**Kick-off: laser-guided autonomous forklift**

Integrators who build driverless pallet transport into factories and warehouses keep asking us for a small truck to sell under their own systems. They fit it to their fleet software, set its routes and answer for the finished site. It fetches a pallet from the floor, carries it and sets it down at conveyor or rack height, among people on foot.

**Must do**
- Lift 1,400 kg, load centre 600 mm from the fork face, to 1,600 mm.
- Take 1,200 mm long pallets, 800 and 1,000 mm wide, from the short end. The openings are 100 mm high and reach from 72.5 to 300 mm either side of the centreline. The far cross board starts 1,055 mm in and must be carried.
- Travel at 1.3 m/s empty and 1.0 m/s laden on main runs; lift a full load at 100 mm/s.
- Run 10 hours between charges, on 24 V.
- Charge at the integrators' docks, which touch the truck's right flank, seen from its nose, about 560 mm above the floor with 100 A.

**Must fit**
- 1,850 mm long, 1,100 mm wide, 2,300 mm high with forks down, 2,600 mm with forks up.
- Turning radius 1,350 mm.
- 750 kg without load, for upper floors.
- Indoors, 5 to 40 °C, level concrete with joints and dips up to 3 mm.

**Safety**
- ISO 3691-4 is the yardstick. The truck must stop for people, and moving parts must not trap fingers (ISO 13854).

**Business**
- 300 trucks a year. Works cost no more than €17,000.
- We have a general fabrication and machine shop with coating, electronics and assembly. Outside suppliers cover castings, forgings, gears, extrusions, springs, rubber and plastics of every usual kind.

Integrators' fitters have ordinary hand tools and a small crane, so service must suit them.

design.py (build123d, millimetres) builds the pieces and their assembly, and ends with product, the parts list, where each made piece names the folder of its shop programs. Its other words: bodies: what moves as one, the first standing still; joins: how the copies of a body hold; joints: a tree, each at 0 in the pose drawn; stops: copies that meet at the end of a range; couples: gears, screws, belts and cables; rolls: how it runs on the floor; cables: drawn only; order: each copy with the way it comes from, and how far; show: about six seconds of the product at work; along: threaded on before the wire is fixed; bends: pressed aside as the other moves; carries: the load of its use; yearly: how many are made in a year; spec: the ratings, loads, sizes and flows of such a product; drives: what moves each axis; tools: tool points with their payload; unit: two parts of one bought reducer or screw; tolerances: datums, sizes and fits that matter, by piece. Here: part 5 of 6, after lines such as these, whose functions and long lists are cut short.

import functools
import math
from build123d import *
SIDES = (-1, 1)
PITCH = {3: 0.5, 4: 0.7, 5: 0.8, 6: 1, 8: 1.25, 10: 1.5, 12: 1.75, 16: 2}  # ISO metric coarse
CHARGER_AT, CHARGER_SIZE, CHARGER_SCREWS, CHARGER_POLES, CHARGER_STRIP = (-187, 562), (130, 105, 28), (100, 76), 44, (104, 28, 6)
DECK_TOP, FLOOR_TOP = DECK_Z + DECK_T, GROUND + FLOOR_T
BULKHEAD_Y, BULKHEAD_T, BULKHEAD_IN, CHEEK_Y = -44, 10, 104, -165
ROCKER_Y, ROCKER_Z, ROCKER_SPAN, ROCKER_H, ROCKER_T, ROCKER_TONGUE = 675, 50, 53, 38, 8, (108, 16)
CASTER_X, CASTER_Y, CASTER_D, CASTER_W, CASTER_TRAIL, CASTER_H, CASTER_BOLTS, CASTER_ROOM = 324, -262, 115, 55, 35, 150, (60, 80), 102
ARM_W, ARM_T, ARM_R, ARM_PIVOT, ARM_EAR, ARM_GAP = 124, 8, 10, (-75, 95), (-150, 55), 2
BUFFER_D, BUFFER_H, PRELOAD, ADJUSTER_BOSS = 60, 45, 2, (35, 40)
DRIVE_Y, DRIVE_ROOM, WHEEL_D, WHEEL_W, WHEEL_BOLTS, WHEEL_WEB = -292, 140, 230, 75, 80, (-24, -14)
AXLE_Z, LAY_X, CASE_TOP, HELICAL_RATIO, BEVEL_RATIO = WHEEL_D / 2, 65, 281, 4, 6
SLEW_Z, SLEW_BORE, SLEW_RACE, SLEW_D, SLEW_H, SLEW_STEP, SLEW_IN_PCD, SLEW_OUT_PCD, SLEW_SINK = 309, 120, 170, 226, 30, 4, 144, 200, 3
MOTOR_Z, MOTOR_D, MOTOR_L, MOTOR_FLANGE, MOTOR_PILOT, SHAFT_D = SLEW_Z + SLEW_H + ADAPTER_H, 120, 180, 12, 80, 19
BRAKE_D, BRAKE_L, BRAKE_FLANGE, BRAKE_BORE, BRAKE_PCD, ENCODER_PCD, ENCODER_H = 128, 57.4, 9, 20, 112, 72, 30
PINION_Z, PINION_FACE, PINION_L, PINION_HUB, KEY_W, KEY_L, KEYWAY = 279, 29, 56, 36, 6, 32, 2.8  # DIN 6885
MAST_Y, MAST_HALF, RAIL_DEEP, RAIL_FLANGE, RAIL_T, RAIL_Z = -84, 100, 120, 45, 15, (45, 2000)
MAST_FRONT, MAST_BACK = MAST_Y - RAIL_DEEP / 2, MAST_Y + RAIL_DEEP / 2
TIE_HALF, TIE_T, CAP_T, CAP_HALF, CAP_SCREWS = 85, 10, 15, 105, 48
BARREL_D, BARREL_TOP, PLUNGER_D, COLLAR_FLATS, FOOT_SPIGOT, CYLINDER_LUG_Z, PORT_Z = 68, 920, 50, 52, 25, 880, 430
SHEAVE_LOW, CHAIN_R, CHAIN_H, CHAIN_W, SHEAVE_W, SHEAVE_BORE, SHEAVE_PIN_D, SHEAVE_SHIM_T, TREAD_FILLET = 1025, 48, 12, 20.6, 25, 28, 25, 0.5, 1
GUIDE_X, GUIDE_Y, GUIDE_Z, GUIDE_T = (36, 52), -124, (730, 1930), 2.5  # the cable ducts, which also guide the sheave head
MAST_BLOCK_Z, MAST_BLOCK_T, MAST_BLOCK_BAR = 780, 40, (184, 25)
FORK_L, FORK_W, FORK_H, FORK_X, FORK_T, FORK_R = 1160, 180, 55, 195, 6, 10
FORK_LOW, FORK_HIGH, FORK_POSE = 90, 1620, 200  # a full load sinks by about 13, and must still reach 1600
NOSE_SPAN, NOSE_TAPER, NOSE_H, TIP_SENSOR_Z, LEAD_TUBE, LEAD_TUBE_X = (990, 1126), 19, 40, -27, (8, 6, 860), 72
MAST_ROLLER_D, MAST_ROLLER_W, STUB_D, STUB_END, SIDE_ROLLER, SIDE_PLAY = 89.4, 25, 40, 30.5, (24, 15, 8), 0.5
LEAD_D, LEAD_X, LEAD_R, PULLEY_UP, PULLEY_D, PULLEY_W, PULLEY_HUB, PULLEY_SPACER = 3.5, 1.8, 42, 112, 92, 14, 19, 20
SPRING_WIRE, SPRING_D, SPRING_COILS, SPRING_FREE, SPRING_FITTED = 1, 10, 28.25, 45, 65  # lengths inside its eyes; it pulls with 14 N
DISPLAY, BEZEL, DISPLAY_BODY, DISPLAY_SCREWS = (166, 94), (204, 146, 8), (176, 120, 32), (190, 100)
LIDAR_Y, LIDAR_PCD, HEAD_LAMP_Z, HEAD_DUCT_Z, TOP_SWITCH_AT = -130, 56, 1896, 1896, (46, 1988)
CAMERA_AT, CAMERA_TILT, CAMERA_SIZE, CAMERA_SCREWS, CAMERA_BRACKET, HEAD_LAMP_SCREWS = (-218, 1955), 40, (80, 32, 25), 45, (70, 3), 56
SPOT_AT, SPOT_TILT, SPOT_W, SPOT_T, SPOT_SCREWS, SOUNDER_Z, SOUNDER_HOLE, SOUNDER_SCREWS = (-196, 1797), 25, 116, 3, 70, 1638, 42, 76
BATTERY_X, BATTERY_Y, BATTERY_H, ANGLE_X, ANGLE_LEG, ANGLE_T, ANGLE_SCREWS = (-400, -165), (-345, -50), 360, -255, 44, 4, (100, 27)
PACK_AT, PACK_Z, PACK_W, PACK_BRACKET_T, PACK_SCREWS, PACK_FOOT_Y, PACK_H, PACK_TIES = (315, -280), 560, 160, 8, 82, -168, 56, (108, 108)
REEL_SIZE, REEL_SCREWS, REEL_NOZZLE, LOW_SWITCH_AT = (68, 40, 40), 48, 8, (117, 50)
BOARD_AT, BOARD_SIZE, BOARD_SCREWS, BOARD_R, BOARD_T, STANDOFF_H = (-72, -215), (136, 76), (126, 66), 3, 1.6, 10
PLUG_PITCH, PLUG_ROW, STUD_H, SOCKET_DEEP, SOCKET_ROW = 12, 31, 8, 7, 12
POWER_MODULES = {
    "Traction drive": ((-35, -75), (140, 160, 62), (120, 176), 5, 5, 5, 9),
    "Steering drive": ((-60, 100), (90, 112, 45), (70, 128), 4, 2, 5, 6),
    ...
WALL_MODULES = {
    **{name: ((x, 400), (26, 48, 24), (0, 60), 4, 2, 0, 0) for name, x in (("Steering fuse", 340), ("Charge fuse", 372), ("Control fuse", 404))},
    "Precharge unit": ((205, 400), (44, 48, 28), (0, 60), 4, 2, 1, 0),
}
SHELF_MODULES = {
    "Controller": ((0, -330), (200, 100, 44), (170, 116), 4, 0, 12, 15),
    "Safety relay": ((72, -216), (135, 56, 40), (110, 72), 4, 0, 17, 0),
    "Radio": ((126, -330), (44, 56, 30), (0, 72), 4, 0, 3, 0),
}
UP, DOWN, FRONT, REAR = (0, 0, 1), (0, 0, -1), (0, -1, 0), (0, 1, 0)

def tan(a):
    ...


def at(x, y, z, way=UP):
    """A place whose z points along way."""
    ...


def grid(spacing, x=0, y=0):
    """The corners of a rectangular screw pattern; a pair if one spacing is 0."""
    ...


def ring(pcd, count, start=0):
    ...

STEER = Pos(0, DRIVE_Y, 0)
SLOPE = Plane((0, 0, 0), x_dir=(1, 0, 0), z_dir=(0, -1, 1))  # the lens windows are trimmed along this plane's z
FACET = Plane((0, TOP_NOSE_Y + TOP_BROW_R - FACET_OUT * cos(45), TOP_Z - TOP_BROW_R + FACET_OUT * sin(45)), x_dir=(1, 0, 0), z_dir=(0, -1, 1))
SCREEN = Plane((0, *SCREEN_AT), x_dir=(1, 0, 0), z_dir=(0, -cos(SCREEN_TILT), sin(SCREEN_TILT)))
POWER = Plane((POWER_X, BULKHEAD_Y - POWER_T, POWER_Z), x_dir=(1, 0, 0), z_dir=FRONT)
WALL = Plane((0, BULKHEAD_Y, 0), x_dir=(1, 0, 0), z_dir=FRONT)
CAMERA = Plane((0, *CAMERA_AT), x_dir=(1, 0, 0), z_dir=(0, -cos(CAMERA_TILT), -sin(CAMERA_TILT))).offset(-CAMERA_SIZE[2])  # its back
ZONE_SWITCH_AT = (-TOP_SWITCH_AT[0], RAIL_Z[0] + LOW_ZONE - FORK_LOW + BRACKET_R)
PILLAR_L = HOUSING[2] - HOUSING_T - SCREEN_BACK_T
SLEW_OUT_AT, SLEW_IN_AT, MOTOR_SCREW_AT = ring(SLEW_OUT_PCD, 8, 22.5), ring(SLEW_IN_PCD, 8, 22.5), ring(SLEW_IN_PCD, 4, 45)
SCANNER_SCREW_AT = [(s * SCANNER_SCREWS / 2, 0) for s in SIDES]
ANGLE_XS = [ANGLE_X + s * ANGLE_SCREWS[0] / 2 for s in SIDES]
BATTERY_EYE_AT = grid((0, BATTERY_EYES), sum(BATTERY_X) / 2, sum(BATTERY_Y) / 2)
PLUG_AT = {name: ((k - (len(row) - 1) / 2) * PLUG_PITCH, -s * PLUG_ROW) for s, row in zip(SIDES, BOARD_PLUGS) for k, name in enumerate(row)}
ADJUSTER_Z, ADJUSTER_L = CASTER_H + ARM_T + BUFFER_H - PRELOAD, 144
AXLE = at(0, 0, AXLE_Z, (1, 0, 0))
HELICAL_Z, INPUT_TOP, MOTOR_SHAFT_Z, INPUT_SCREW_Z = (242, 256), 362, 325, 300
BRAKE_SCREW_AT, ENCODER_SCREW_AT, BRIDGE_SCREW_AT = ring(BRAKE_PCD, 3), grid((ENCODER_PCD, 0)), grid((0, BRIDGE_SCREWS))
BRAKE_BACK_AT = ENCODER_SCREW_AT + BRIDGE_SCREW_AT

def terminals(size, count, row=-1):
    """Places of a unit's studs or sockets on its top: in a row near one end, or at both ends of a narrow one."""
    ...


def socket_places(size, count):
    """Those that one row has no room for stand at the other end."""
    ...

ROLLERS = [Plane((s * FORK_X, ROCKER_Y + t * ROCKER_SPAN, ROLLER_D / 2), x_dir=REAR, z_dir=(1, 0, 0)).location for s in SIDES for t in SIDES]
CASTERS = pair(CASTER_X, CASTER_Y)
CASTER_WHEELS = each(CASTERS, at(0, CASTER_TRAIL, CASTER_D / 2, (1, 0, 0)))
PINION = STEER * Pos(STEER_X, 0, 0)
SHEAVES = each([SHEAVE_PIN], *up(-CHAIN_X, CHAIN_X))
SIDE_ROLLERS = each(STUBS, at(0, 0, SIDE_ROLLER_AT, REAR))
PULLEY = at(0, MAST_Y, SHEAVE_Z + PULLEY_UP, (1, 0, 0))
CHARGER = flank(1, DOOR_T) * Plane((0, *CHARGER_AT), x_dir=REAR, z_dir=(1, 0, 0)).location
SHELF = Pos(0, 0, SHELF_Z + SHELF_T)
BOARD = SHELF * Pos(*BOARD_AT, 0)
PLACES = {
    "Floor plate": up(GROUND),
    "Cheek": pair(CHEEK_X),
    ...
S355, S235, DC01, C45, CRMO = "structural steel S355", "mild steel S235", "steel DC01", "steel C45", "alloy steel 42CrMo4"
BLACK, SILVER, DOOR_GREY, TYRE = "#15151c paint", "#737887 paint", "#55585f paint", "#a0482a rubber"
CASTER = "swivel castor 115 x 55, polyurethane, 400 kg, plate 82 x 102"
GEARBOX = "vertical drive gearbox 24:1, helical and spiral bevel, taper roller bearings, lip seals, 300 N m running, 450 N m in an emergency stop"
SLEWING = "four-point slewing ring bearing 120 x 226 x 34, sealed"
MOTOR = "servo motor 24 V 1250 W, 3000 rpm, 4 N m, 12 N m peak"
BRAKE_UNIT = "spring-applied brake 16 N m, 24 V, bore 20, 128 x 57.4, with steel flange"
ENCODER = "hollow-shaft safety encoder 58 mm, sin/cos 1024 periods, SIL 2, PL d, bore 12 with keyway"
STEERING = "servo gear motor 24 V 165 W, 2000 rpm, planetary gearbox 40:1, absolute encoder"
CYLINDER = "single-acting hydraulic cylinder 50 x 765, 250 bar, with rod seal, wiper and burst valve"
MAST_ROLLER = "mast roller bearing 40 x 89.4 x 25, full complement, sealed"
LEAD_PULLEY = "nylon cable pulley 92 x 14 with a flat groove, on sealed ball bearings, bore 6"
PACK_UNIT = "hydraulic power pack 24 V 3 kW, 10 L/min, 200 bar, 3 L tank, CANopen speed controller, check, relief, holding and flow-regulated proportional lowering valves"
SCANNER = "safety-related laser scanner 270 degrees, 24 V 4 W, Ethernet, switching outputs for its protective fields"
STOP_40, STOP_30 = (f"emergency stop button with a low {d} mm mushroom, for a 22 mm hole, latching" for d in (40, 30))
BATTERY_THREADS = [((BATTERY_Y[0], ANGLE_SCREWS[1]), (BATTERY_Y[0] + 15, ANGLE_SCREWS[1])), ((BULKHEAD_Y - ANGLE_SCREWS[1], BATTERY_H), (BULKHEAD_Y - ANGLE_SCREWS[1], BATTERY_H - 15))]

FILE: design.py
LEFT, RIGHT = (-1, 0, 0), (1, 0, 0)


def made(material=S355, finish=BLACK, **more):
    return {"material": material, "finish": finish, **more}


def bought(name, finish, grams, material="steel", **more):
    return {"bought": name, "finish": finish, "material": material, "grams": grams, **more}


def standard(name, finish=None):
    return {"bought": name, **({"finish": finish} if finish else {})}


def tapped(d, points, mouth, floor, pitch=None):
    return [{"male": False, "d": d, "pitch": pitch or PITCH[d], "from": [*p, mouth], "to": [*p, floor]} for p in points]


def fine_thread(d, x, z, mouth, floor):
    """A sensor's thread through an upright plate."""
    return [{"male": False, "d": d, "pitch": 1, "from": [x, mouth, z], "to": [x, floor, z]}]


def stud(d, start, end, pitch=None):
    return [{"male": True, "d": d, "pitch": pitch or PITCH[d], "from": [0, 0, start], "to": [0, 0, end]}]


def of(name, *numbers):
    """Names of those copies of a piece, or of all of them."""
    return [f"{name}-{k}" for k in numbers or range(1, len(PLACES[name]) + 1)]


def names(*items):
    return [copy for item in items for copy in (of(item) if item in PLACES else [item])]


def half(name, k):
    """The left (1) or right (2) half of a piece's copies."""
    count = len(PLACES[name]) // 2
    return of(name)[(k - 1) * count:k * count]


def axis(place):
    return list(Plane(place).z_dir)


def put(way, travel, *items):
    return {"put": names(*items), "from": list(way), "travel": travel}


def lead(item, *moves):
    return {"put": names(item), "path": [list(move) for move in moves]}


def hook(item):
    return {"put": names(item), "in_place": "opened"}


def both(travel, *pieces, inward=False):
    """Steps that bring the copies of these pieces from their own side of the truck."""
    return [put((-s if inward else s, 0, 0), travel, *[c for p in pieces for c in half(p, k)]) for k, s in enumerate(SIDES, 1)]


def along(travel, *items, sign=1):
    """Steps that bring copies down their own z, those of one direction together."""
    ways = {}
    for copy in names(*items):
        piece, _, number = copy.rpartition("-")
        ways.setdefault(tuple(round(sign * v, 6) + 0 for v in axis(PLACES[piece][int(number) - 1])), []).append(copy)
    return [put(way, travel, *copies) for way, copies in ways.items()]


def group(name, first, *steps):
    return {"group": name, "steps": [{"put": names(*first)}, *steps]}


def hinge(name, on, moves, place, **more):
    return {"name": name, "type": "hinge", "on": on, "moves": moves, "at": list(place.position), "axis": axis(place), **more}


def joined(how, *pairs):
    return [[a, b, how] for a, b in pairs]


BARREL = stud(22, -0.5, -13, 1.5)
PIECES = {
    "Floor plate": made(),
    "Cheek": made(),
    "Cross tie": made(),
    "Upright": made(),
    "Leg strap": made(),
    "Leg nose": made(),
    "Left bulkhead": made(),
    "Right bulkhead": made(threads=fine_thread(12, *LOW_SWITCH_AT, -BULKHEAD_T / 2, BULKHEAD_T / 2)),
    "Drive plate": made(),
    "Drive plate screw": standard("ISO4762 M10x35"),
    "Bearer": made(),
    "Mast seat": made(),
    "Left deck": made(),
    "Right deck": made(),
    "Adjuster boss": made(threads=tapped(16, [(0, 0)], 0, ADJUSTER_BOSS[1])),
    "Side frame": made(),
    "Post": made(),
    "Pivot lug": made(),
    "Hood plate": made(),
    "Hood band": made(S235),
    "Hood lug": made(),
    "Hood band screw": standard("ISO7380 M6x12", "zinc steel"),
    "Bumper rail": made(S235),
    "Bumper tab": made(S235),
    "Bumper bolt": standard("ISO4017 M10x35", "zinc steel"),
    "Bumper edge": bought("safety edge 40 x 28, two channels, bent to the rail", "#2c2c30 rubber", 1100, "rubber EPDM"),
    "Apron": made(S235),
    "Apron screw": standard("ISO7380 M6x12"),
    "Heel guard": made(),
    "Guard screw": standard("ISO4762 M8x20", "zinc steel"),
    "Rocker": made(finish="zinc steel"),
    "Roller axle": made(C45, "blackened steel"),
    "Axle spring pin": bought("slotted spring pin ISO 8752 3 x 36, heavy duty, 6.32 kN", "oiled spring steel", 1.2, "spring steel"),
    "Load roller hub": bought("load roller 80 x 70, polyurethane on steel, for 6204 bearings", "zinc steel", 650),
    "Load roller tyre": bought("load roller 80 x 70, polyurethane on steel, for 6204 bearings", TYRE, 180, "polyurethane"),
    "Roller bearing inner ring": standard("BEARING 6204"),
    "Roller bearing outer ring": standard("BEARING 6204"),
    "Roller shim": bought("shim ring 20 x 28 x 1, steel, DIN 988", "steel", 2.4),
    "Rocker pin": made(C45, "blackened steel"),
    "Rocker set screw, thread lock": standard("ISO4026 M8x16"),
    "Caster arm": made(S235),
    "Arm bush": bought("flanged plain bush 20 x 23 x 9.5, PTFE-lined bronze", "bronze", 11, "bronze"),
    "Arm pin": made(C45, "blackened steel"),
    "Arm circlip": bought("shaft circlip DIN 471 20 x 1.2, groove 19 x 1.3", "blackened spring steel", 1.3, "spring steel", flexible=True),
    "Caster plate": bought(CASTER, "zinc steel", 850),
    "Caster fork": bought(CASTER, "zinc steel", 950),
    "Caster hub": bought(CASTER, "grey paint", 1500),
    "Caster tyre": bought(CASTER, TYRE, 260, "polyurethane"),
    "Caster screw": standard("ISO4762 M8x30"),
    "Caster nut": standard("ISO7040 M8"),
    "Caster buffer": bought("rubber buffer 60 x 45, 55 Shore A, 280 N/mm, one M10 stud", "black rubber", 195, "rubber NR", threads=stud(10, 0, 1 - ARM_T)),
    "Adjusting screw": bought("steel levelling foot, fixed, 60 mm, M16 x 120, 144 high, 20 kN", "zinc steel", 420, threads=stud(16, 24, ADJUSTER_L)),
    "Adjusting nut": standard("ISO4032 M16"),
    "Arm stop screw": standard("ISO4017 M16x150"),
    "Gearbox case": bought(GEARBOX, "#3a3f46 paint", 13500, "cast iron", threads=tapped(10, SLEW_IN_AT, CASE_TOP, CASE_TOP - 19)),
    "Gearbox input": bought(GEARBOX, "steel", 620),
    "Gearbox layshaft": bought(GEARBOX, "steel", 1100),
    "Gearbox output": bought(GEARBOX, "steel", 2600, threads=tapped(10, ring(WHEEL_BOLTS, 5), WHEEL_WEB[1], WHEEL_WEB[1] + 12)),
    "Drive wheel rim": bought("drive wheel 230 x 75, polyurethane on iron", "grey paint", 4700, "cast iron"),
    "Drive wheel tyre": bought("drive wheel 230 x 75, polyurethane on iron", TYRE, 1450, "polyurethane"),
    "Wheel bolt, thread lock": standard("ISO4017 M10x20"),
    "Ring gear": made(CRMO, "blackened steel"),
    "Slewing inner ring": bought(SLEWING, "steel", 2450),
    "Slewing outer ring": bought(SLEWING, "steel", 3900, threads=tapped(10, SLEW_OUT_AT, SLEW_H, 0)),
    "Motor adapter": made(C45, "blackened steel"),
    "Gearbox screw": standard("ISO4762 M10x90"),
    "Slewing screw": standard("ISO4762 M10x45"),
    "Traction stator": bought(MOTOR, "aluminium", 8200, "aluminium", threads=tapped(6, BRAKE_SCREW_AT, MOTOR_L, MOTOR_L - 14)),
    "Traction rotor": bought(MOTOR, "steel", 3300, threads=tapped(6, [(0, 0)], MOTOR_SHAFT_Z - MOTOR_Z, MOTOR_SHAFT_Z - MOTOR_Z + 18)),
    "Shaft key": bought("parallel key DIN6885 A 6 x 6 x 32, steel C45", "steel", 8.7),
    "Input screw, thread lock": standard("ISO4762 M6x40"),
    "Steering cam": made(finish="zinc steel"),
    "Motor screw": standard("ISO4762 M8x30"),
    "Steering flag": made(finish="zinc steel"),
    "Flag screw": standard("ISO4762 M8x30"),
    "Brake body": bought(BRAKE_UNIT, "zinc steel", 3200, threads=tapped(4, BRAKE_BACK_AT, BRAKE_L, BRAKE_L - 10)),
    "Brake disc": bought(BRAKE_UNIT, "black linings", 255),
    "Brake screw": standard("ISO4762 M6x70"),
    "Traction encoder body": bought(ENCODER, "black plastic", 150, "aluminium"),
    "Traction encoder hub": bought(ENCODER, "steel", 55, threads=[{"male": False, "d": 4, "pitch": PITCH[4], "from": [13, 0, ENCODER_H + 5], "to": [6, 0, ENCODER_H + 5]}]),
    "Encoder key": bought("parallel key DIN6885 A 4 x 4 x 16, steel C45", "steel", 1.9),
    "Encoder set screw, thread lock": standard("ISO4026 M4x6"),
    "Encoder screw": standard("ISO4762 M4x8"),
    "Cable bridge": made(S235, "zinc steel"),
    "Bridge screw": standard("ISO4762 M4x10"),
    "P-clip": bought("nylon P-clip 22 mm, 12 wide, M5, black", "black plastic", 2, "pa6"),
    "P-clip screw": standard("ISO7380 M5x8"),
    "Steering motor case": bought(STEERING, "black paint", 3400, "aluminium"),
    "Steering motor output": bought(STEERING, "steel", 380, threads=tapped(6, [(0, 0)], PINION_Z + 1, PINION_Z + 17)),
    "Steering pinion": made(CRMO, "blackened steel"),
    "Pinion washer": bought("large washer 6.6 x 24 x 2", "zinc steel", 6.5),
    "Pinion screw, thread lock": standard("ISO4762 M6x16"),
    "Steering motor screw": standard("ISO4762 M6x30"),
    "Steering stop": bought("spacer sleeve 10.5 x 18 x 30, steel", "zinc steel", 40),
    "Stop screw": standard("ISO4762 M10x45"),
    "Home switch": bought("inductive home switch, block, 24 V", "orange plastic", 25, "pbt"),
    "Home switch screw": standard("ISO4762 M4x14"),
    "Steering zone switch": bought("inductive safety switch, block, 24 V, two OSSD outputs, PL d", "yellow plastic", 25, "pbt"),
    "Zone switch screw": standard("ISO4762 M4x14"),
    "Left rail": made(),
    "Right rail": made(),
    "Mast foot": made(),
    "Foot tie": made(threads=fine_thread(12, *ZONE_SWITCH_AT, -TIE_T, 0)),
    "Anchor tie": made(),
    "Screen tie": made(),
    "Head tie": made(threads=fine_thread(12, *TOP_SWITCH_AT, -TIE_T, 0)),
    "Cable duct": made(S235),
    "Mast pad": made(),
    "Mast shim": made(S235, "zinc steel"),
    "Mast block": made(),
    "Mast bolt": standard("ISO4017 M16x45"),
    "Jack screw": standard("ISO4017 M10x35"),
    "Jack nut": standard("ISO4032 M10"),
    "Mast cap": made(),
    "Cap screw": standard("ISO10642 M8x30"),
    "Cylinder barrel": bought(CYLINDER, "black paint", 9600, threads=[{"male": False, "d": 10, "pitch": PITCH[10], "from": [0, -RAIL_DEEP / 2, CYLINDER_LUG_Z], "to": [0, 20 - RAIL_DEEP / 2, CYLINDER_LUG_Z]}]),
    "Cylinder plunger": bought(CYLINDER, "chrome", 14400),
    "Cylinder screw": standard("ISO4762 M10x25"),
    "Head socket": made(finish="zinc steel"),
    "Head blade": made(finish="zinc steel"),
    "Socket set screw, thread lock": standard("ISO4026 M8x12"),
    "Sheave pin": made("case-hardening steel 16MnCr5", "steel"),
    "Sheave": made(C45, "blackened steel"),
    "Sheave bearing": bought("wrapped plain bush 25 x 28 x 20, steel-backed, PTFE-lined, dry running, ISO 3547", "steel", 19),
    "Sheave shim": bought("shim ring 25 x 35 x 0.5, steel, DIN 988", "steel", 1.8),
    "Sheave circlip": bought("shaft circlip DIN 471 25 x 1.2, groove 23.9 x 1.3", "blackened spring steel", 1.8, "spring steel", flexible=True),
    "Chain keeper": made(S235, "zinc steel"),
    "Keeper screw": standard("ISO7380 M6x16"),
    "Guide shoe": made("acetal (POM)", "black plastic"),
    "Shoe washer": standard("ISO7089 M5"),
    "Shoe screw": standard("ISO4762 M5x16"),
    "Lead pulley wheel": bought(LEAD_PULLEY, "white plastic", 85, "pa6"),
    "Lead pulley hub": bought(LEAD_PULLEY, "steel", 20),
    "Pulley spacer": bought("aluminium round spacer M6 x 20, plain, outside 12", "aluminium", 4.4, "aluminium"),
    "Pulley screw, thread lock": standard("ISO4762 M6x40"),
    "Chain anchor": bought("chain anchor bolt M12 for leaf chain LH0844", "blackened steel", 105, threads=stud(12, 18, -MAST_BLOCK_T - 16)),
    "Anchor nut": standard("ISO4032 M12"),
    "Carriage plate": made(),
    "Heel plate": made(),
    "Roller bracket": made(),
    "Carriage block": made(),
    "Stub axle": made(),
    "Mast roller inner ring": bought(MAST_ROLLER, "steel", 235),
    "Mast roller outer ring": bought(MAST_ROLLER, "steel", 730),
    "Roller circlip": bought("shaft circlip DIN 471 40 x 1.75, groove 37.5 x 1.85", "blackened spring steel", 6, "spring steel", flexible=True),
    "Side roller": bought("needle track roller NATV8, 8 x 24 x 15, full complement, sealed", "steel", 42),
    "Side roller pin": made(CRMO, "blackened steel"),
    "Eccentric set screw, thread lock": standard("ISO4026 M5x5"),
    "Fork": made(),
    "Fork bar": made(),
    "Fork nose": made(threads=fine_thread(18, 0, TIP_SENSOR_Z, NOSE_SPAN[1] - FORK_T, NOSE_SPAN[1])),
    "Lead tube": made(S235),
    "Ledge tube": made(S235),
    "Tip sensor": bought("photoelectric distance sensor M18, 24 V", "nickel", 60, "brass", threads=stud(18, 1, 59, 1)),
    "Tip sensor nut": bought("sensor lock nut M18 x 1, 24 across flats", "nickel", 8, "brass", threads=tapped(18, [(0, 0)], 0, 4, 1)),
    "Pallet switch": bought("pallet pressure switch, 24 V, 3 mm travel", "light grey plastic", 70, "pa6"),
    "Pallet switch screw": standard("ISO4762 M5x12"),
    "Wire eye": bought("eye stud M5, hole 3 at 33", "zinc steel", 9, threads=stud(5, 0, -9)),
    "Lead eye": bought("eye stud M5, hole 3 at 8", "zinc steel", 4, threads=stud(5, 0, -9)),
    "Lead spring": bought(f"extension spring {SPRING_WIRE} x {SPRING_D}, free length {SPRING_FREE}, 0.5 N/mm, with eyes", "zinc steel", 5, "spring steel"),
    "Lead grip": bought("wire-mesh cable grip for 6 to 8 mm, with offset eye", "zinc steel", 3),
    "Lead grommet": bought("push-in rubber grommet for a 14 mm hole, 14 x 8, 10 mm panel", "black rubber", 2, "rubber", flexible=True),
    "Height encoder": bought("compact draw-wire encoder 2000 mm, absolute, CANopen, 24 V", "aluminium", 210, "aluminium", threads=tapped(4, grid((REEL_SCREWS, 0)), 0, -12)),
    "Height encoder screw": standard("ISO10642 M4x25"),
    "Limit switch": bought("inductive limit switch M12, 24 V", "nickel", 25, "brass", threads=stud(12, 1, 44, 1)),
    "Height zone switch": bought("inductive safety switch M12, 24 V, two OSSD outputs, PL d", "nickel", 25, "brass", threads=stud(12, 1, 44, 1)),
    "Limit switch nut": bought("sensor lock nut M12 x 1, 17 across flats", "nickel", 5, "brass", threads=tapped(12, [(0, 0)], 0, 4, 1)),
    "Pack bracket": made(S235),
    "Power pack block": bought(PACK_UNIT, "aluminium", 4600, "aluminium", threads=[{"male": False, "d": 10, "pitch": PITCH[10], "from": [x, PACK_W / 2, 28], "to": [x, PACK_W / 2 - 20, 28]} for x, _ in grid((PACK_SCREWS, 0))]),
    "Power pack tank": bought(PACK_UNIT, "white plastic", 3600, "hdpe", threads=tapped(6, grid(PACK_TIES), 0, -16)),
    "Power pack motor": bought(PACK_UNIT, "black paint", 13000),
    "Pack tie screw": standard("ISO4762 M6x80"),
    "Pack screw": standard("ISO4762 M10x20"),
    "Battery": bought("LiFePO4 battery 24 V 180 Ah with BMS protection, thermistor, 175 A plug and a hand charger's socket that wakes the BMS", "#27456e paint", 58000,
                      threads=[{"male": False, "d": 8, "pitch": PITCH[8], "from": [x, *a], "to": [x, *b]} for x in ANGLE_XS for a, b in BATTERY_THREADS] + tapped(8, BATTERY_EYE_AT, BATTERY_H, BATTERY_H - 15)),
    "Battery eye": bought("eye bolt DIN580 M8, 140 kg, steel C15E, zinc-plated", "zinc steel", 47, threads=stud(8, 0, -13)),
    "Battery angle": made(S235, "zinc steel"),
    "Battery screw": standard("ISO4762 M8x14"),
    "Power plate": made("aluminium 5052-H32", "aluminium"),
    "Power plate screw": standard("ISO4762 M6x14"),
    "Traction drive": bought("servo drive 24 V 70 A, 200 A peak, CANopen, brake output, quick-stop input, safe torque off", "black plastic", 1700, "aluminium"),
    "Steering drive": bought("servo drive 24 V 12 A, 30 A peak, CANopen, safe torque off", "black plastic", 450, "aluminium"),
    "Main contactor": bought("DC contactor 24 V 250 A with mirror contact and coil suppressor", "grey plastic", 490, "pbt"),
    "Charge contactor": bought("DC contactor 24 V 100 A with coil suppressor", "grey plastic", 420, "pbt"),
    "Converter": bought("isolated DC-DC converter 24 V to 24 V 240 W, 15 A peak, with enable input", "aluminium", 450, "aluminium"),
    "Main fuse": bought("ANL fuse 200 A in its holder", "black plastic", 160, "pbt"),
    "Module screw M5": standard("ISO4762 M5x8"),
    "Module screw M4": standard("ISO4762 M4x8"),
    "Steering fuse": bought("bolt-in fuse 30 A 58 V in its holder", "black plastic", 40, "pbt"),
    "Control fuse": bought("bolt-in fuse 15 A 58 V in its holder", "black plastic", 40, "pbt"),
    "Charge fuse": bought("bolt-in fuse 125 A 58 V in its holder", "black plastic", 45, "pbt"),
    "Precharge unit": bought("precharge relay 24 V with its 10 ohm 25 W resistor", "grey plastic", 90, "pbt"),
    "Fuse screw": standard("ISO4762 M4x8"),
    "Shelf": made(S235, "zinc steel"),
    "Shelf screw": standard("ISO4762 M6x14"),
    "Controller": bought("navigation controller 24 V 25 W with IMU, CAN and Ethernet switch", "#1f4fa0 paint", 1300, "aluminium"),
    "Safety relay": bought("configurable safety relay 24 V, two channels, with sin/cos speed monitor, timed outputs for a ramped stop, contactor feedback and manual reset", "yellow plastic", 420, "pa6"),
    "Radio": bought("roaming Wi-Fi client 24 V 5 W for two outside aerials", "grey paint", 180, "aluminium"),
    "Controller screw": standard("ISO4762 M4x8"),
    "Interface board": made("FR4", "green"),
    "Standoff": bought("male-female hexagon standoff M3 x 10 + 6, 5.5 across flats, brass", "brass", 2, "brass", threads=stud(3, -0.75, -6) + tapped(3, [(0, 0)], STANDOFF_H, 4)),
    "Board screw": standard("ISO4762 M3x6"),
    "Tower cover": made(DC01),
    "Tower screw": standard("ISO7380 M6x12"),
    "Grommet": bought("push-in rubber grommet for a 12 mm hole, 12 x 8, 2 mm panel", "black rubber", 1, "rubber", flexible=True),
    "Sounder": bought("warning sounder 24 V 2 W, 56 mm", "black plastic", 45, "abs", threads=tapped(4, grid((SOUNDER_SCREWS, 0)), 0, 7)),
    "Sounder screw": standard("ISO7380 M4x8"),
    "Hoop": made(S235, "#e0d424 paint"),
    "Hoop plate": made(S235, "#e0d424 paint"),
    "Hoop screw": standard("ISO7380 M6x16"),
    "Green lamp base": bought("LED signal lamp 24 V 1.5 W, green", "black plastic", 45, "abs"),
    "Green lamp lens": bought("LED signal lamp 24 V 1.5 W, green", "#5be08a plastic", 30, "pc"),
    "Green lamp screw": standard("ISO7380 M6x16"),
    "Aerial": bought("Wi-Fi aerial with elbow, M6 stud", "black plastic", 35, "abs", threads=stud(6, 0, -12)),
    "Screen stand": made(DC01),
    "Screen back": made(S235),
    "Housing standoff": bought("male-female hexagon standoff M4 x 70 + 6, 7 across flats, steel", "zinc steel", 23, threads=stud(4, -0.75, -6) + tapped(4, [(0, 0)], PILLAR_L, PILLAR_L - 8)),
    "Stand screw": standard("ISO7380 M6x12"),
    "Screen housing": made(DC01),
    "Touch screen body": bought("touch screen 7 inch, 24 V 7 W, Ethernet", "#34373d plastic", 620, "abs", threads=tapped(4, grid(DISPLAY_SCREWS), 0, 6.5)),
    "Touch screen glass": bought("touch screen 7 inch, 24 V 7 W, Ethernet", "#8098e0 plastic", 60, "glass"),
    "Screen screw": standard("ISO4762 M4x8"),
    "Housing screw": standard("ISO7380 M4x8", "zinc steel"),
    "Spot bracket": made(S235),
    "Spot bracket screw": standard("ISO7380 M6x12"),
    "Spot lamp body": bought("blue spot LED lamp 24 V 6 W", "#101c3c paint", 340, "aluminium", threads=[{"male": False, "d": 6, "pitch": PITCH[6], "from": [s * SPOT_W / 2, 0, 0], "to": [s * (SPOT_W / 2 - 12), 0, 0]} for s in SIDES]),
    "Spot lamp lens": bought("blue spot LED lamp 24 V 6 W", "#9fd4ff plastic", 25, "pc"),
    "Spot lamp screw": standard("ISO7380 M6x12"),
    "Camera bracket": made(S235),
    "Depth camera": bought("3D obstacle camera 24 V 6 W, Ethernet", "dark grey paint", 110, "aluminium", threads=tapped(4, grid((CAMERA_SCREWS, 0)), 0, 8)),
    "Head lamp": bought("LED warning lamp 24 V 3 W, white", "white plastic", 50, "pc"),
    "Camera screw": standard("ISO4762 M4x8"),
    "Head lamp screw": standard("ISO4762 M4x14"),
    "Head hood": made(DC01, "#5c5c60 paint"),
    "Head window": made("acrylic", "#b4b0b8 plastic"),
    "Hood screw": standard("ISO7380 M5x12"),
    "Navigation lidar base": bought("navigation lidar 360 degrees, 24 V 4 W, Ethernet", "light grey paint", 130, "aluminium"),
    "Navigation lidar window": bought("navigation lidar 360 degrees, 24 V 4 W, Ethernet", "black plastic", 70, "pc"),
    "Lidar screw": standard("ISO4762 M4x16"),
    "Obstacle scanner body": bought(SCANNER, "dark grey paint", 200, "aluminium", threads=tapped(4, SCANNER_SCREW_AT, 0, -8)),
    "Obstacle scanner window": bought(SCANNER, "black plastic", 50, "pc"),
    "Scanner screw": standard("ISO7380 M4x12"),
    "Shell": made("ABS", SILVER),
    "Shell screw": standard("ISO7380 M6x16"),
    "Left lens": made("PC", "#58c4ff plastic"),
    "Right lens": made("PC", "#58c4ff plastic"),
    "Left light strip": bought("adhesive LED strip 24 V 2 W, blue, lead on the left", "white plastic", 14, "silicone"),
    "Right light strip": bought("adhesive LED strip 24 V 2 W, blue, lead on the right", "white plastic", 14, "silicone"),
    "Top cover": made("ABS", "#26262c paint"),
    "Top cover screw": standard("ISO7380 M6x16"),
    "Cover washer": bought("large washer ISO 7093 M6, 6.4 x 18 x 1.6", "blackened steel", 2.8),
    "Button panel": made(DC01),
    "Panel screw": standard("ISO7380 M4x10", "zinc steel"),
    "Emergency stop body": bought(STOP_40, "yellow plastic", 22, "pa6", threads=BARREL),
    "Emergency stop head": bought(STOP_40, "red plastic", 14, "pa6"),
    "Side emergency stop body": bought(STOP_30, "black plastic", 14, "pa6", threads=BARREL),
    "Side emergency stop head": bought(STOP_30, "red plastic", 10, "pa6"),
    "Reset button body": bought("push button 22 mm, momentary, white, lit 24 V", "chrome", 16, "pa6", threads=BARREL),
    "Reset button cap": bought("push button 22 mm, momentary, white, lit 24 V", "white plastic", 2, "pc"),
    "Start button body": bought("push button 22 mm, momentary, green, lit 24 V", "#1fa868 plastic", 16, "pa6", threads=BARREL),
    "Start button cap": bought("push button 22 mm, momentary, green, lit 24 V", "#2fd088 plastic", 2, "pc"),
    "Key switch body": bought("panel key switch 22 mm, 2 positions, maintained", "chrome", 30, "zinc", threads=BARREL),
    "Key switch key": bought("panel key switch 22 mm, 2 positions, maintained", "nickel", 12, "brass"),
    "Pendant socket": bought("panel socket 22 mm for the hand controller, with cap", "dark grey plastic", 21, "pa6", threads=BARREL),
    "Contact block": bought("fixing ring M22 with two-pole contact block", "grey plastic", 32, "pa6", threads=tapped(22, [(0, 0)], 0, -12, 1.5)),
    "Left door": made(DC01, DOOR_GREY),
    "Right door": made(DC01, DOOR_GREY),
    "Door screw": standard("ISO7380 M6x12", "zinc steel"),
    "Charging block": bought("charging contact plate, two poles, 24 V 100 A", "black plastic", 420, "pa6", threads=tapped(6, grid(CHARGER_SCREWS), 0, 12)),
    "Charging strip": bought("charging contact plate, two poles, 24 V 100 A", "nickel", 170, "copper", threads=stud(8, -10, -CHARGER_SIZE[2] - 12)),
    "Charging nut": standard("ISO4032 M8"),
    "Charging block screw": standard("ISO7380 M6x12"),
}
for piece, entry in PIECES.items():
    if "bought" not in entry:
        entry["folder"] = piece.lower().replace(" ", "_")

HANDS = ((1, "left"), (2, "right"))
FOUR = range(1, 5)
# The heads of the buttons and stops, and the pads of the pallet switches, are drawn fast to their bodies
BODIES = {
    "chassis": [],
    "steering unit": names("Gearbox case", "Ring gear", "Slewing inner ring", "Motor adapter", "Gearbox screw", "Traction stator", "Steering cam", "Motor screw", "Steering flag", "Flag screw",
                           "Brake body", "Brake screw", "Traction encoder body", "Encoder screw", "Cable bridge", "Bridge screw", "P-clip-1", "P-clip screw-1"),
    "drive wheel": names("Gearbox output", "Drive wheel rim", "Drive wheel tyre", "Wheel bolt, thread lock"),
    "layshaft": names("Gearbox layshaft"),
    "rotor": names("Traction rotor", "Shaft key-1", "Gearbox input", "Input screw, thread lock", "Brake disc", "Traction encoder hub", "Encoder key", "Encoder set screw, thread lock"),
    "pinion": names("Steering motor output", "Shaft key-2", "Steering pinion", "Pinion washer", "Pinion screw, thread lock"),
    "carriage": names("Carriage plate", "Heel plate", "Roller bracket", "Carriage block", "Stub axle", "Mast roller inner ring", "Roller circlip", "Side roller pin", "Fork", "Fork bar", "Fork nose", "Lead tube",
                      "Tip sensor", "Tip sensor nut", "Pallet switch", "Pallet switch screw", "Wire eye", *of("Chain anchor", 3, 4), *half("Anchor nut", 2),
                      "Eccentric set screw, thread lock", "Ledge tube", "Lead spring", "Lead grip-2", "Lead grommet-2"),
    "ram": names("Cylinder plunger", "Head socket", "Head blade", "Socket set screw, thread lock", "Sheave pin", "Sheave shim", "Sheave circlip",
                 "Chain keeper", "Keeper screw", "Guide shoe", "Shoe washer", "Shoe screw", "Lead pulley hub", "Pulley spacer", "Pulley screw, thread lock"),
    "lead pulley": names("Lead pulley wheel"),
    **{f"{hand} sheave": of("Sheave", k) + of("Sheave bearing", k) for k, hand in HANDS},
    **{f"mast roller {k}": of("Mast roller outer ring", k) for k in FOUR},
    **{f"side roller {k}": of("Side roller", k) for k in FOUR},
    **{f"{hand} rocker": [c for p in ("Rocker", "Roller axle", "Axle spring pin", "Roller bearing inner ring", "Roller shim") for c in half(p, k)] for k, hand in HANDS},
    **{f"load roller {k}": of("Load roller hub", k) + of("Load roller tyre", k) + of("Roller bearing outer ring", 2 * k - 1, 2 * k) for k in FOUR},
    **{f"{hand} caster arm": [c for p in ("Caster arm", "Arm bush", "Caster plate", "Caster screw", "Caster nut", "Caster buffer") for c in half(p, k)] for k, hand in HANDS},
    **{f"{hand} caster fork": of("Caster fork", k) for k, hand in HANDS},
    **{f"{hand} caster wheel": of("Caster hub", k) + of("Caster tyre", k) for k, hand in HANDS},
    **{f"{hand} key": of("Key switch key", k) for k, hand in HANDS},
}

LIFT = [FORK_LOW - FORK_POSE, FORK_HIGH - FORK_POSE]
ARM_SWING, ROCKER_SWING = [-3.5, 1.3], [-3.8, 3.8]
JOINTS = [
    hinge("steering", "chassis", "steering unit", STEER * Pos(0, 0, SLEW_Z), range=[-90, 90]),
    hinge("traction", "steering unit", "drive wheel", STEER * AXLE),
    hinge("layshaft", "steering unit", "layshaft", STEER * Pos(LAY_X, 0, HELICAL_Z[0])),
    hinge("traction rotor", "steering unit", "rotor", STEER * Pos(0, 0, MOTOR_Z)),
    hinge("steering pinion", "chassis", "pinion", PINION * Pos(0, 0, DECK_TOP)),
    {"name": "lift", "type": "slide", "on": "chassis", "moves": "carriage", "at": [0, MAST_Y, FORK_POSE], "axis": UP, "range": LIFT},
    {"name": "ram", "type": "slide", "on": "chassis", "moves": "ram", "at": [0, MAST_Y, BARREL_TOP], "axis": UP, "range": [v / 2 for v in LIFT]},
    *[hinge(f"{hand} sheave", "ram", f"{hand} sheave", SHEAVES[k - 1]) for k, hand in HANDS],
    hinge("lead pulley", "ram", "lead pulley", PULLEY),
    *[hinge(f"mast roller {k}", "carriage", f"mast roller {k}", PLACES["Mast roller outer ring"][k - 1]) for k in FOUR],
    *[hinge(f"side roller {k}", "carriage", f"side roller {k}", SIDE_ROLLERS[k - 1]) for k in FOUR],
    # rockers and castor arms follow the bumps and dips of the floor
    *[hinge(f"{hand} rocker", "chassis", f"{hand} rocker", at(SIDES[k - 1] * FORK_X, ROCKER_Y, ROCKER_Z, RIGHT), range=ROCKER_SWING, holds_by="load") for k, hand in HANDS],
    *[hinge(f"load roller {k}", "left rocker" if k < 3 else "right rocker", f"load roller {k}", ROLLERS[k - 1]) for k in FOUR],
    *[hinge(f"{hand} caster arm", "chassis", f"{hand} caster arm", at(SIDES[k - 1] * CASTER_X, *ARM_PIVOT, LEFT), range=ARM_SWING, holds_by="load") for k, hand in HANDS],
    *[hinge(f"{hand} caster swivel", f"{hand} caster arm", f"{hand} caster fork", CASTERS[k - 1] * Pos(0, 0, CASTER_H - 17)) for k, hand in HANDS],
    *[hinge(f"{hand} caster wheel", f"{hand} caster fork", f"{hand} caster wheel", CASTER_WHEELS[k - 1]) for k, hand in HANDS],
    *[hinge(f"{hand} key", "chassis", f"{hand} key", PLACES["Key switch key"][k - 1], range=[-90, 0], holds_by=[f"Key switch body-{k}", f"Key switch key-{k}"]) for k, hand in HANDS],
]

JOINS = [
    *[j for k, hand in HANDS for wall, deck in [(f"{hand.title()} bulkhead-1", f"{hand.title()} deck-1")] for cheek, upright in [(f"Cheek-{k}", f"Upright-{k}")] for j in joined(
        "weld",  # MAG fillet welds, in a fixture
        (cheek, "Floor plate-1"), (upright, "Floor plate-1"), *[(p, side) for p in half("Leg strap", k) + of("Leg nose", k) for side in (cheek, upright)],
        (f"Post-{k}", "Floor plate-1"), (f"Pivot lug-{k}", "Floor plate-1"), *[(deck, p) for p in (cheek, upright, f"Post-{k}", f"Bearer-{k}", f"Adjuster boss-{k}", f"Adjuster boss-{k + 2}")],
        *[(p, cheek) for p in of("Mast seat", k) + of("Cross tie")],
        *[(wall, p) for p in (cheek, upright, deck, "Floor plate-1", f"Pivot lug-{k}", f"Hood plate-{k}", f"Side frame-{k}")],
        *[(f"Hood plate-{k}", p) for p in (f"Pivot lug-{k}", f"Post-{k}", f"Side frame-{k}", *half("Hood lug", k))], (f"Side frame-{k}", deck))],
    *joined("weld", ("Cross tie-1", "Floor plate-1"), ("Bearer-1", "Cheek-1"), ("Bearer-2", "Upright-2"), *[(duct, tie) for duct in of("Cable duct") for tie in names("Anchor tie", "Screen tie", "Head tie")]),
    *joined("weld", *[("Bumper rail-1", tab) for tab in of("Bumper tab")], ("Foot tie-1", "Mast foot-1"), ("Head blade-1", "Head socket-1"), ("Screen back-1", "Screen stand-1")),
    *[[f"{hand.title()} rail-1", p, "weld"] for k, hand in HANDS for p in names("Mast foot", "Foot tie", "Mast block", "Anchor tie", "Screen tie", "Head tie") + half("Mast pad", k)],
    # the bars are welded right through their bevels and dressed flush; the forks go over them, with their 6 mm roots welded right through and the toes ground smooth
    # the brackets are welded on two mandrels through their bores, which then take the stub axles
    *[j for k, _ in HANDS for j in joined(
        "weld", ("Carriage plate-1", f"Roller bracket-{k}"), *[("Heel plate-1", p) for p in of("Roller bracket", k) + of("Fork", k) + half("Fork bar", k) + of("Ledge tube", k)],
        *[(f"Roller bracket-{k}", p) for p in half("Stub axle", k) + of("Carriage block")],
        *[(f"Fork-{k}", p) for p in half("Fork bar", k) + of("Fork nose", k) + of("Lead tube", k)], (f"Hoop-{k}", f"Hoop plate-{k}"))],
    *joined("weld", ("Carriage block-1", "Heel plate-1"), ("Carriage plate-1", "Heel plate-1")),
    *[[f"Axle spring pin-{2 * k - i}", p, "press"] for k in FOUR for i in (1, 0) for p in (f"Roller axle-{k}", f"Rocker-{k + k % 2 - i}")],
    *[[f"Roller bearing outer ring-{b}", f"Load roller hub-{k}", "press"] for k in FOUR for b in (2 * k - 1, 2 * k)],
    *[j for k in FOUR for j in joined("press", (f"Mast roller inner ring-{k}", f"Stub axle-{k}"), (f"Arm bush-{k}", f"Caster arm-{(k + 1) // 2}"))],
    *[[f"Sheave bearing-{k}", f"Sheave-{k}", "press"] for k, _ in HANDS],
    *joined("press", ("Sheave pin-1", "Head blade-1"), *[(f"Arm pin-{k}", f"Pivot lug-{k}") for k, _ in HANDS]),
    *[j for k in FOUR for j in joined("snap", (f"Arm circlip-{k}", f"Arm pin-{(k + 1) // 2}"), (f"Roller circlip-{k}", f"Stub axle-{k}"))],
    *[[clip, "Sheave pin-1", "snap"] for clip in of("Sheave circlip")],
    *joined("linked", ("Lead grip-1", "Lead eye-1"), ("Lead spring-1", "Wire eye-2"), ("Lead grip-2", "Lead spring-1")),
    *[[f"Green lamp lens-{k}", f"Green lamp base-{k}", "glue"] for k, _ in HANDS],  # sealed by the lamp's maker
    *joined("glue", ("Bumper edge-1", "Bumper rail-1"), ("Head window-1", "Head hood-1")),  # acrylic foam tape
    *[j for _, hand in HANDS for side in [hand.title()] for j in joined("glue", (f"{side} lens-1", "Shell-1"), (f"{side} light strip-1", f"{side} lens-1"))],
]


def rocker_group(k):
    inner, outer = (half("Rocker", k)[i] for i in (0, 1))
    rollers = (2 * k - 1, 2 * k)
    steps = [group(f"load roller {r}", [f"Load roller hub-{r}", f"Load roller tyre-{r}"],
                   put(LEFT, 30, f"Roller bearing inner ring-{2 * r - 1}", f"Roller bearing outer ring-{2 * r - 1}"),
                   put(RIGHT, 30, f"Roller bearing inner ring-{2 * r}", f"Roller bearing outer ring-{2 * r}"), put(RIGHT, 100, f"Roller axle-{r}"),
                   put(LEFT, 20, f"Roller shim-{2 * r - 1}"), put(RIGHT, 20, f"Roller shim-{2 * r}")) for r in rollers]
    return [*steps, group(f"rocker {k}", [inner], *[put(RIGHT, 40, f"@load roller {r}") for r in rollers], put(RIGHT, 30, outer), put(UP, 40, *half("Axle spring pin", k))),
            {"put": [f"@rocker {k}"], "path": [[0, 14, 0], [0, 0, 80]]}]


def caster_group(k):
    bushes = half("Arm bush", k)
    return [group(f"caster {k}", of("Caster arm", k), *along(20, *bushes),
                  put(DOWN, 60, *[f"Caster {p}-{k}" for p in ("plate", "fork", "hub", "tyre")]), put(UP, 40, *half("Caster screw", k)),
                  *[lead(nut, (0, 0, -15), (0, way * 240, 0)) for nut, way in zip(half("Caster nut", k), 2 * SIDES)], put(UP, 20, f"Caster buffer-{k}")),
            group(f"adjuster {k}", of("Adjusting screw", k), put(UP, 40, f"Adjusting nut-{k}")), put(DOWN, 360, f"@adjuster {k}"),
            group(f"arm stop {k}", of("Arm stop screw", k), put(UP, 40, f"Adjusting nut-{k + 2}")), put(DOWN, 360, f"@arm stop {k}"), put(DOWN, 200, f"@caster {k}")]


def anchor_steps(*numbers):
    return [step for k in numbers for step in (group(f"anchor {k}", of("Chain anchor", k), put(DOWN, 70, f"Anchor nut-{2 * k - 1}")), put(UP, 60, f"@anchor {k}"), put(DOWN, 40, f"Anchor nut-{2 * k}"))]


ORDER = [
    # screws go in with medium thread lock, but those through plastics have a nylon patch; the plain pins go in greased
    # chassis, mast and carriage are each welded in a fixture, then reamed and coated before anything is fitted; this order leaves those steps out
    {"put": of("Floor plate")}, put(UP, 60, "Cheek"), put(REAR, 1000, "Cross tie"), *both(100, "Leg strap", "Leg nose"), put(UP, 80, "Upright"), put(UP, 40, "Post", "Pivot lug"), *both(30, "Mast seat", inward=True),
    *[group(f"deck {k}", of(f"{hand.title()} deck"), put(DOWN, 30, f"Bearer-{k}", f"Adjuster boss-{k}", f"Adjuster boss-{k + 2}")) for k, hand in HANDS], put(UP, 640, "@deck 1"), put(UP, 640, "@deck 2"),
    put(UP, 950, "Left bulkhead", "Right bulkhead"), *both(180, "Hood plate"), *along(30, "Hood lug"), *both(60, "Side frame"),
    # running gear
    *rocker_group(1), *rocker_group(2), *both(140, "Rocker pin"), put(UP, 30, "Rocker set screw, thread lock"),
    *caster_group(1), *caster_group(2), *both(260, "Arm pin"), *along(12, *of("Arm circlip", 1, 3), sign=-1), *along(12, *of("Arm circlip", 2, 4)),
    *[lead(unit, (0, -30, 0), (0, 0, 600)) for unit in WALL_MODULES], put(FRONT, 400, "Fuse screw"),
    # mast and cylinder
    group("mast", ["Mast foot"], put(UP, 30, "Left rail", "Right rail"), put(FRONT, 30, "Foot tie", "Mast block", "Anchor tie", "Screen tie", "Head tie"), put(REAR, 130, "Cable duct"), *both(40, "Mast pad"),
          *anchor_steps(1, 2), put(REAR, 130, "Lead eye"), put(FRONT, 20, "Lead grommet-1"), {"put": names("Cylinder barrel", "Cylinder plunger"), "path": [[0, 0, 12], [0, 140, 0]]}, put(FRONT, 40, "Cylinder screw")),
    put(REAR, 60, "Limit switch-1"), put(REAR, 60, "Limit switch nut-1"),
    put(UP, 950, "@mast"), put(UP, 760, *half("Mast shim", 1)), put(UP, 160, *half("Mast shim", 2)), *both(55, "Mast bolt"),
    *[step for k, _ in HANDS for step in (group(f"jack {k}", of("Jack screw", k), put(REAR, 40, f"Jack nut-{k}")), put(FRONT, 40, f"@jack {k}"))],
    put(FRONT, 60, "Limit switch-2", "Height zone switch"), put(FRONT, 30, *of("Limit switch nut", 2, 3)),
    # the carriage's side rollers are set to its mast; it is run in from above, and the jack screws then aim it
    *[group(f"fork {k}", of("Fork", k), put(DOWN, 60, f"Lead tube-{k}", f"Fork nose-{k}")) for k, _ in HANDS],
    group("carriage", ["Heel plate"], put(REAR, 30, "Fork bar"), put(UP, 220, "@fork 1"), put(UP, 220, "@fork 2"), put(FRONT, 20, "Carriage plate"), put(REAR, 30, "Ledge tube"),
          put(FRONT, 40, "Roller bracket"), put(FRONT, 110, "Carriage block"), *both(30, "Stub axle"),
          *both(30, "Side roller"), put(FRONT, 60, "Side roller pin"), *both(20, "Eccentric set screw, thread lock"), *both(40, "Mast roller inner ring", "Mast roller outer ring"), *both(12, "Roller circlip"),
          put(FRONT, 110, "Wire eye", "Lead grommet-2"), *anchor_steps(3, 4), hook("Lead spring"), hook("Lead grip-2"),
          put(FRONT, 70, "Tip sensor"), put(REAR, 30, "Tip sensor nut"), put(REAR, 30, "Pallet switch"), put(REAR, 40, "Pallet switch screw")),
    put(UP, 1880, "@carriage"),
    *[group(f"sheave {k}", of("Sheave", k), put(RIGHT, 30, f"Sheave bearing-{k}")) for k, _ in HANDS],
    group("sheave head", ["Head socket"], put(UP, 20, "Head blade"), put(RIGHT, 70, "Sheave pin"), put(LEFT, 40, "Sheave shim-2"), put(RIGHT, 40, "Sheave shim-3"),
          put(LEFT, 40, "@sheave 1"), put(RIGHT, 40, "@sheave 2"), put(LEFT, 12, "Sheave shim-1"), put(RIGHT, 12, "Sheave shim-4"), *both(12, "Sheave circlip"),
          put(UP, 10, "Chain keeper"), put(UP, 30, "Keeper screw"), put(UP, 10, "Guide shoe"), put(UP, 10, "Shoe washer"), put(UP, 40, "Shoe screw"),
          put(LEFT, 60, "Pulley spacer"), put(UP, 70, "Lead pulley wheel", "Lead pulley hub"), put(LEFT, 50, "Pulley screw, thread lock")),
    put(UP, 970, "@sheave head"), put(FRONT, 60, "Socket set screw, thread lock"), hook("Lead grip-1"),
    group("mast cap", ["Mast cap"], put(DOWN, 20, "Height encoder"), put(UP, 30, "Height encoder screw")), put(UP, 60, "@mast cap"), put(UP, 40, "Cap screw"),
    # drive and steering are built on their plate, and lowered into the bay with it
    group("drive", ["Gearbox case", "Gearbox layshaft", "Gearbox output"], put(LEFT, 90, "Drive wheel rim", "Drive wheel tyre"), put(LEFT, 40, "Wheel bolt, thread lock"),
          put(UP, 100, "Ring gear"), put(UP, 70, "Slewing inner ring", "Slewing outer ring"), put(UP, 50, "Motor adapter"), put(UP, 120, "Gearbox screw")),
    group("motor", ["Traction stator", "Traction rotor"], put(RIGHT, 20, "Shaft key-1"), put(DOWN, 50, "Gearbox input"), put(DOWN, 110, "Input screw, thread lock"), put(UP, 90, "Brake body", "Brake disc"),
          put(UP, 80, "Brake screw"), put(REAR, 20, "Encoder key"), put(UP, 50, "Traction encoder body", "Traction encoder hub"), put(UP, 20, "Encoder screw"), put(RIGHT, 20, "Encoder set screw, thread lock"),
          put(UP, 50, "Cable bridge"), put(UP, 50, "Bridge screw"), put(UP, 10, "P-clip-1"), put(UP, 30, "P-clip screw-1")),
    group("steering motor", ["Steering motor case", "Steering motor output"], put(RIGHT, 20, "Shaft key-2"), put(DOWN, 70, "Steering pinion"), put(DOWN, 10, "Pinion washer"), put(DOWN, 30, "Pinion screw, thread lock")),
    group("drive unit", ["Drive plate"], put(DOWN, 60, "@drive"), put(UP, 60, "Slewing screw"), put(UP, 30, "Home switch"), put(UP, 30, "Home switch screw"),
          put(UP, 150, "@motor"), put(UP, 30, "Steering zone switch"), put(UP, 30, "Zone switch screw"), put(RIGHT, 60, "Steering cam"), put(UP, 40, "Motor screw"), put(LEFT, 60, "Steering flag"), put(UP, 40, "Flag screw"),
          put(UP, 120, "@steering motor"), put(UP, 40, "Steering motor screw"), put(UP, 40, "Steering stop"), put(UP, 60, "Stop screw")),
    lead("@drive unit", (0, 0, 60), (0, -12, 0), (0, 0, 2000)), put(UP, 50, "Drive plate screw"),
    # electrics and hydraulics; the battery is charged in place, and lifts out once shell and top cover are off
    group("power plate", ["Power plate"], put(FRONT, 30, *POWER_MODULES), put(FRONT, 20, "Module screw M5", "Module screw M4")), lead("@power plate", (0, -30, 0), (0, 0, 520)),
    lead("Power plate screw", (0, -100, 0), (0, 0, 520)),

    group("power pack", ["Power pack block"], put(DOWN, 30, "Power pack tank"), put(UP, 30, "Power pack motor"), put(UP, 90, "Pack tie screw"), put(REAR, 30, "Pack bracket"), put(REAR, 30, *of("Pack screw", 1, 2))),
    put(UP, 480, "@power pack"), put(UP, 30, *of("Pack screw", 3, 4)),
    group("battery", ["Battery"], put(UP, 20, "Battery eye")), put(UP, 620, "@battery"), put(UP, 50, "Battery angle"), *along(20, "Battery screw"),
    group("shelf", ["Shelf"], put(UP, 20, *SHELF_MODULES, "Standoff"), put(UP, 20, "Controller screw"), put(UP, 20, "Interface board"), put(UP, 20, "Board screw"),
          put(DOWN, 30, "P-clip-2"), put(DOWN, 30, "P-clip screw-2")),
    lead("@shelf", (0, -20, 0), (0, 0, 330)), put(FRONT, 30, "Shelf screw"),
    # tower and head
    group("tower cover", ["Tower cover"], put(REAR, 30, "Sounder"), put(FRONT, 20, "Sounder screw"), put(FRONT, 20, "Grommet-1")), {"put": ["@tower cover"], "from": list(FRONT), "travel": 160}, *both(20, "Tower screw"),
    *[group(f"hoop {k}", of("Hoop plate", k), put((s, 0, 0), 20, f"Hoop-{k}")) for k, s in enumerate(SIDES, 1)], put(LEFT, 20, "@hoop 1"), put(RIGHT, 20, "@hoop 2"), *both(30, "Hoop screw"),
    *both(30, "Green lamp base", "Green lamp lens"), *both(30, "Green lamp screw"), *both(30, "Aerial"),
    group("screen stand", ["Screen stand"], put(SCREEN.z_dir, 20, "Screen back"), *along(20, *of("Grommet", 2, 3))), put(FRONT, 30, "@screen stand"), put(FRONT, 20, "Stand screw"), *along(20, "Housing standoff"),
    group("screen", ["Screen housing"], put(SCREEN.z_dir, 50, "Touch screen body", "Touch screen glass"), *along(20, "Screen screw")), put(SCREEN.z_dir, 80, "@screen"), *along(20, "Housing screw"),
    put(FRONT, 20, "Spot bracket"), put(FRONT, 20, "Spot bracket screw"), put(FRONT, 80, "Spot lamp body", "Spot lamp lens"), *both(20, "Spot lamp screw"),
    group("camera", ["Camera bracket"], put(CAMERA.z_dir, 20, "Depth camera"), *along(20, "Camera screw")), put(FRONT, 20, "@camera"), put(FRONT, 80, "Head lamp"), put(FRONT, 80, "Head lamp screw"),
    group("head", ["Head hood"], put(REAR, 220, "Head window")), put(FRONT, 230, "@head"), put(UP, 20, "Hood screw"), put(UP, 20, "Navigation lidar base", "Navigation lidar window"), put(UP, 30, "Lidar screw"),
    # skirt and covers
    group("bumper", ["Bumper rail"], put(UP, 40, "Bumper tab")), put(FRONT, 380, "@bumper"),
    *[lead(bolt, (0, 0, 40), (s * 140, 0, 0)) for k, s in enumerate(SIDES, 1) for bolt in half("Bumper bolt", k)],
    put(FRONT, 90, "Apron"), *both(220, "Apron screw"), *both(140, "Obstacle scanner body", "Obstacle scanner window"), put(UP, 20, "Scanner screw"),
    put(FRONT, 440, "Hood band"), *along(60, "Hood band screw"),
    put(REAR, 20, "Heel guard"), put(FRONT, 30, "Guard screw"), put(FRONT, 400, "Bumper edge"),
    group("shell", ["Shell"], put(-SLOPE.z_dir, 30, "Left lens", "Right lens"), put(-SLOPE.z_dir, 20, "Left light strip", "Right light strip"),
          *along(30, "Side emergency stop body", "Side emergency stop head"), *along(30, *of("Contact block", 8, 9), sign=-1)),
    lead("@shell", (0, -30, 0), (0, 0, 2), (0, -390, 0)), lead("Top cover", (0, 0, 16), (0, -420, 0)), *along(20, "Cover washer"), *along(20, "Shell screw", "Top cover screw"),
    group("button panel", ["Button panel"], *[put(FACET.z_dir, 30, f"{unit} body", f"{unit} {top}") for unit, top in
                                             (("Emergency stop", "head"), ("Reset button", "cap"), ("Start button", "cap"), ("Key switch", "key"))], put(FACET.z_dir, 30, "Pendant socket"),
          put(-FACET.z_dir, 30, *of("Contact block")[:7])),
    put(FACET.z_dir, 70, "@button panel"), put(FACET.z_dir, 20, "Panel screw"),
    group("right door", ["Right door"], put(axis(CHARGER), 30, "Charging block"), *along(20, "Charging block screw"), *along(50, "Charging strip"), *along(20, "Charging nut")),
    put(axis(CHARGER), 40, "@right door"), put(LEFT, 30, "Left door"), *along(20, "Door screw"),
]


def lifted_to(height):
    """The chains turn the sheaves, the fork leads their pulley, and the rails the rollers."""
    rollers = {f"mast roller {k}": math.degrees(height / (MAST_ROLLER_D / 2)) * (-1 if k in (1, 4) else 1) for k in FOUR}
    return {"lift": height, **{f"{hand} sheave": math.degrees(height / 2 / CHAIN_R) for _, hand in HANDS}, "lead pulley": math.degrees(height / 2 / LEAD_R), **rollers}


# ---------------------------------------------------------------- cables, hose and chains
# Supply rails
#   battery   24 V, 180 Ah, through the BMS, its plug and the 200 A fuse; 25 mm2; charged at 100 A from the side contacts through the charge contactor
#             and its 125 A fuse; a flat battery is woken by a hand charger in its own socket, behind the left door
#   power     24 V, behind the main contactor, which closes once the precharge unit has filled the drives: traction drive 70 A (200 A peak)
#             or pump 130 A, never both at once; steering drive 12 A (30 A peak) through its own 30 A fuse, 6 mm2
#   control   24 V, 6 A: 15 A fuse, isolated 10 A converter that the left key enables, then the interface board's 7 A fuse and polarity guard;
#             on the board the controller, the safety relay, each fork, the switches, the mast's lamps and the body's loads have a fuse each
# Loads and inputs
#   traction motor                   traction drive: three 16 mm2 cores; with the brake's and the encoder's leads they loop over the steering axis, 310 between two clips
#   traction encoder                 safety relay, which checks sine against cosine and passes a buffered copy to the traction drive
#   brake                            the traction drive's 1.3 A output, through two contacts of the safety relay
#   steering motor, encoder          steering drive: 4 x 1.5 mm2, encoder lead
#   pump motor, lowering valve       the pack's speed controller: 170 mm/s empty, 115 laden, creeping to the set height; its enable and the holding
#                                    valve, 0.8 A, come from the interface board and are dead when the safety relay drops; lowering ends as soon
#                                    as the height encoder stands still, so the chains do not run slack
#   drives, pack, height encoder, BMS   CAN bus from the controller
#   lidar, camera, scanners, screen  controller: power and Ethernet in one lead each
#   pendant socket                   controller
#   stop buttons, bumper edge, both scanners' protective fields, reset   safety relay, two channels
#   steering and height zone switches   safety relay, two channels each. It allows 1.5 m/s only nose first with both switches covered: the wheel within 15 degrees
#                                    of straight ahead and the forks under 300. Otherwise, or with a lead broken, it trips above 0.3 m/s at the wheel and picks
#                                    the scanners' all-round field; straight ahead it picks the field by speed
#   safety relay's outputs           a trip stops the lift and opens the traction drive's quick-stop input, for a watched ramp of 1.1 m/s2 (IEC 61800-5-2 SS1). At rest, after
#                                    1.5 s, or as soon as a load makes it miss the ramp, follow safe torque off of both drives, the brake's coil, and the main contactor,
#                                    whose mirror contact must report open before a reset
#   lamps, sounder, charge contactor interface board outputs
#   limit, home and pallet switches, tip sensors, the other buttons and the mode key   interface board inputs
# A lead of several cores is drawn as one strand, and lugs, plugs and ties are left off
RED, DARK, GREY, ORANGE, GREEN = "red rubber", "black rubber", "grey rubber", "orange rubber", "#2f8f5a rubber"
DUCT_LOW, SHELF_EDGE, AISLE_Y = GUIDE_Z[0] + 7, 157, -160


def to(x=None, y=None, z=None):
    """A corner that keeps the coordinates which it doesn't name."""
    return x, y, z


def out(place, distance):
    return (place * Pos(0, 0, distance)).position


def cable(d, finish, *way):
    """A cable through corners, rounded to 3.5 d; a body's name among them carries the corners that follow."""
    corners, body = [], "chassis"
    for item in way:
        if isinstance(item, str):
            body = item
            continue
        point = item.position if isinstance(item, Location) else item
        corners.append((body, Vector([tuple(corners[-1][1])[k] if v is None else v for k, v in enumerate(point)])))
    runs = [b - a for (_, a), (_, b) in zip(corners, corners[1:])]
    backs = [0, *[3.5 * d * tan(a.get_angle(b) / 2) for a, b in zip(runs, runs[1:])], 0]
    through = []
    for k, run in enumerate(runs):
        ahead, squeeze = run.normalized(), min(1, (run.length - 1) / max(backs[k] + backs[k + 1], 1))
        for (body, corner), shift in ((corners[k], backs[k]), (corners[k + 1], -backs[k + 1])):
            if shift or not through or k == len(runs) - 1 or (corner - Vector(through[-1][1])).length > 1:
                through.append([body, [round(v, 2) for v in corner + ahead * shift * squeeze], [round(v, 4) for v in ahead]])
    return {"d": d, "finish": finish, "through": through}


def unit_terminal(unit, k, socket):
    carriers = ((POWER.location, POWER_MODULES), (WALL.location, WALL_MODULES), (SHELF, SHELF_MODULES))
    plate, (middle, size, _, _, studs, sockets, _) = next((place, units[unit]) for place, units in carriers if unit in units)
    return plate * Pos(middle) * (socket_places(size, sockets)[k] * Pos(0, 0, -SOCKET_DEEP) if socket else terminals(size, studs)[k] * Pos(0, 0, STUD_H))


def post(unit, k):
    return unit_terminal(unit, k, False)


def socket(unit, k=0):
    return unit_terminal(unit, k, True)


def plug(name):
    return BOARD * Pos(*PLUG_AT[name], STANDOFF_H + BOARD_T)


def onto(end, **level):
    """The last corner, straight in front of a terminal, and the terminal."""
    return to(**{**dict(zip("xyz", end.position)), **level}), end


def arch(d, finish, start, end, **level):
    return cable(d, finish, start, to(**level), *onto(end, **level))


def up_mast(side, column, row, top):
    """The way up the duct in the mast's front corner."""
    x, z = side * (GUIDE_X[0] + 6 + 3.5 * column), DUCT_LOW + 10 * row + 4 * column + 5 * (side > 0)
    return to(z=z), (x, CHEEK_Y + 3, z), to(y=MAST_FRONT + 3.2 + 5.4 * row), to(z=top)


def spliced(first, middle, last):
    """One cable from two, with points (body, place, direction) between them."""
    return {**first, "through": first["through"] + middle + last["through"]}
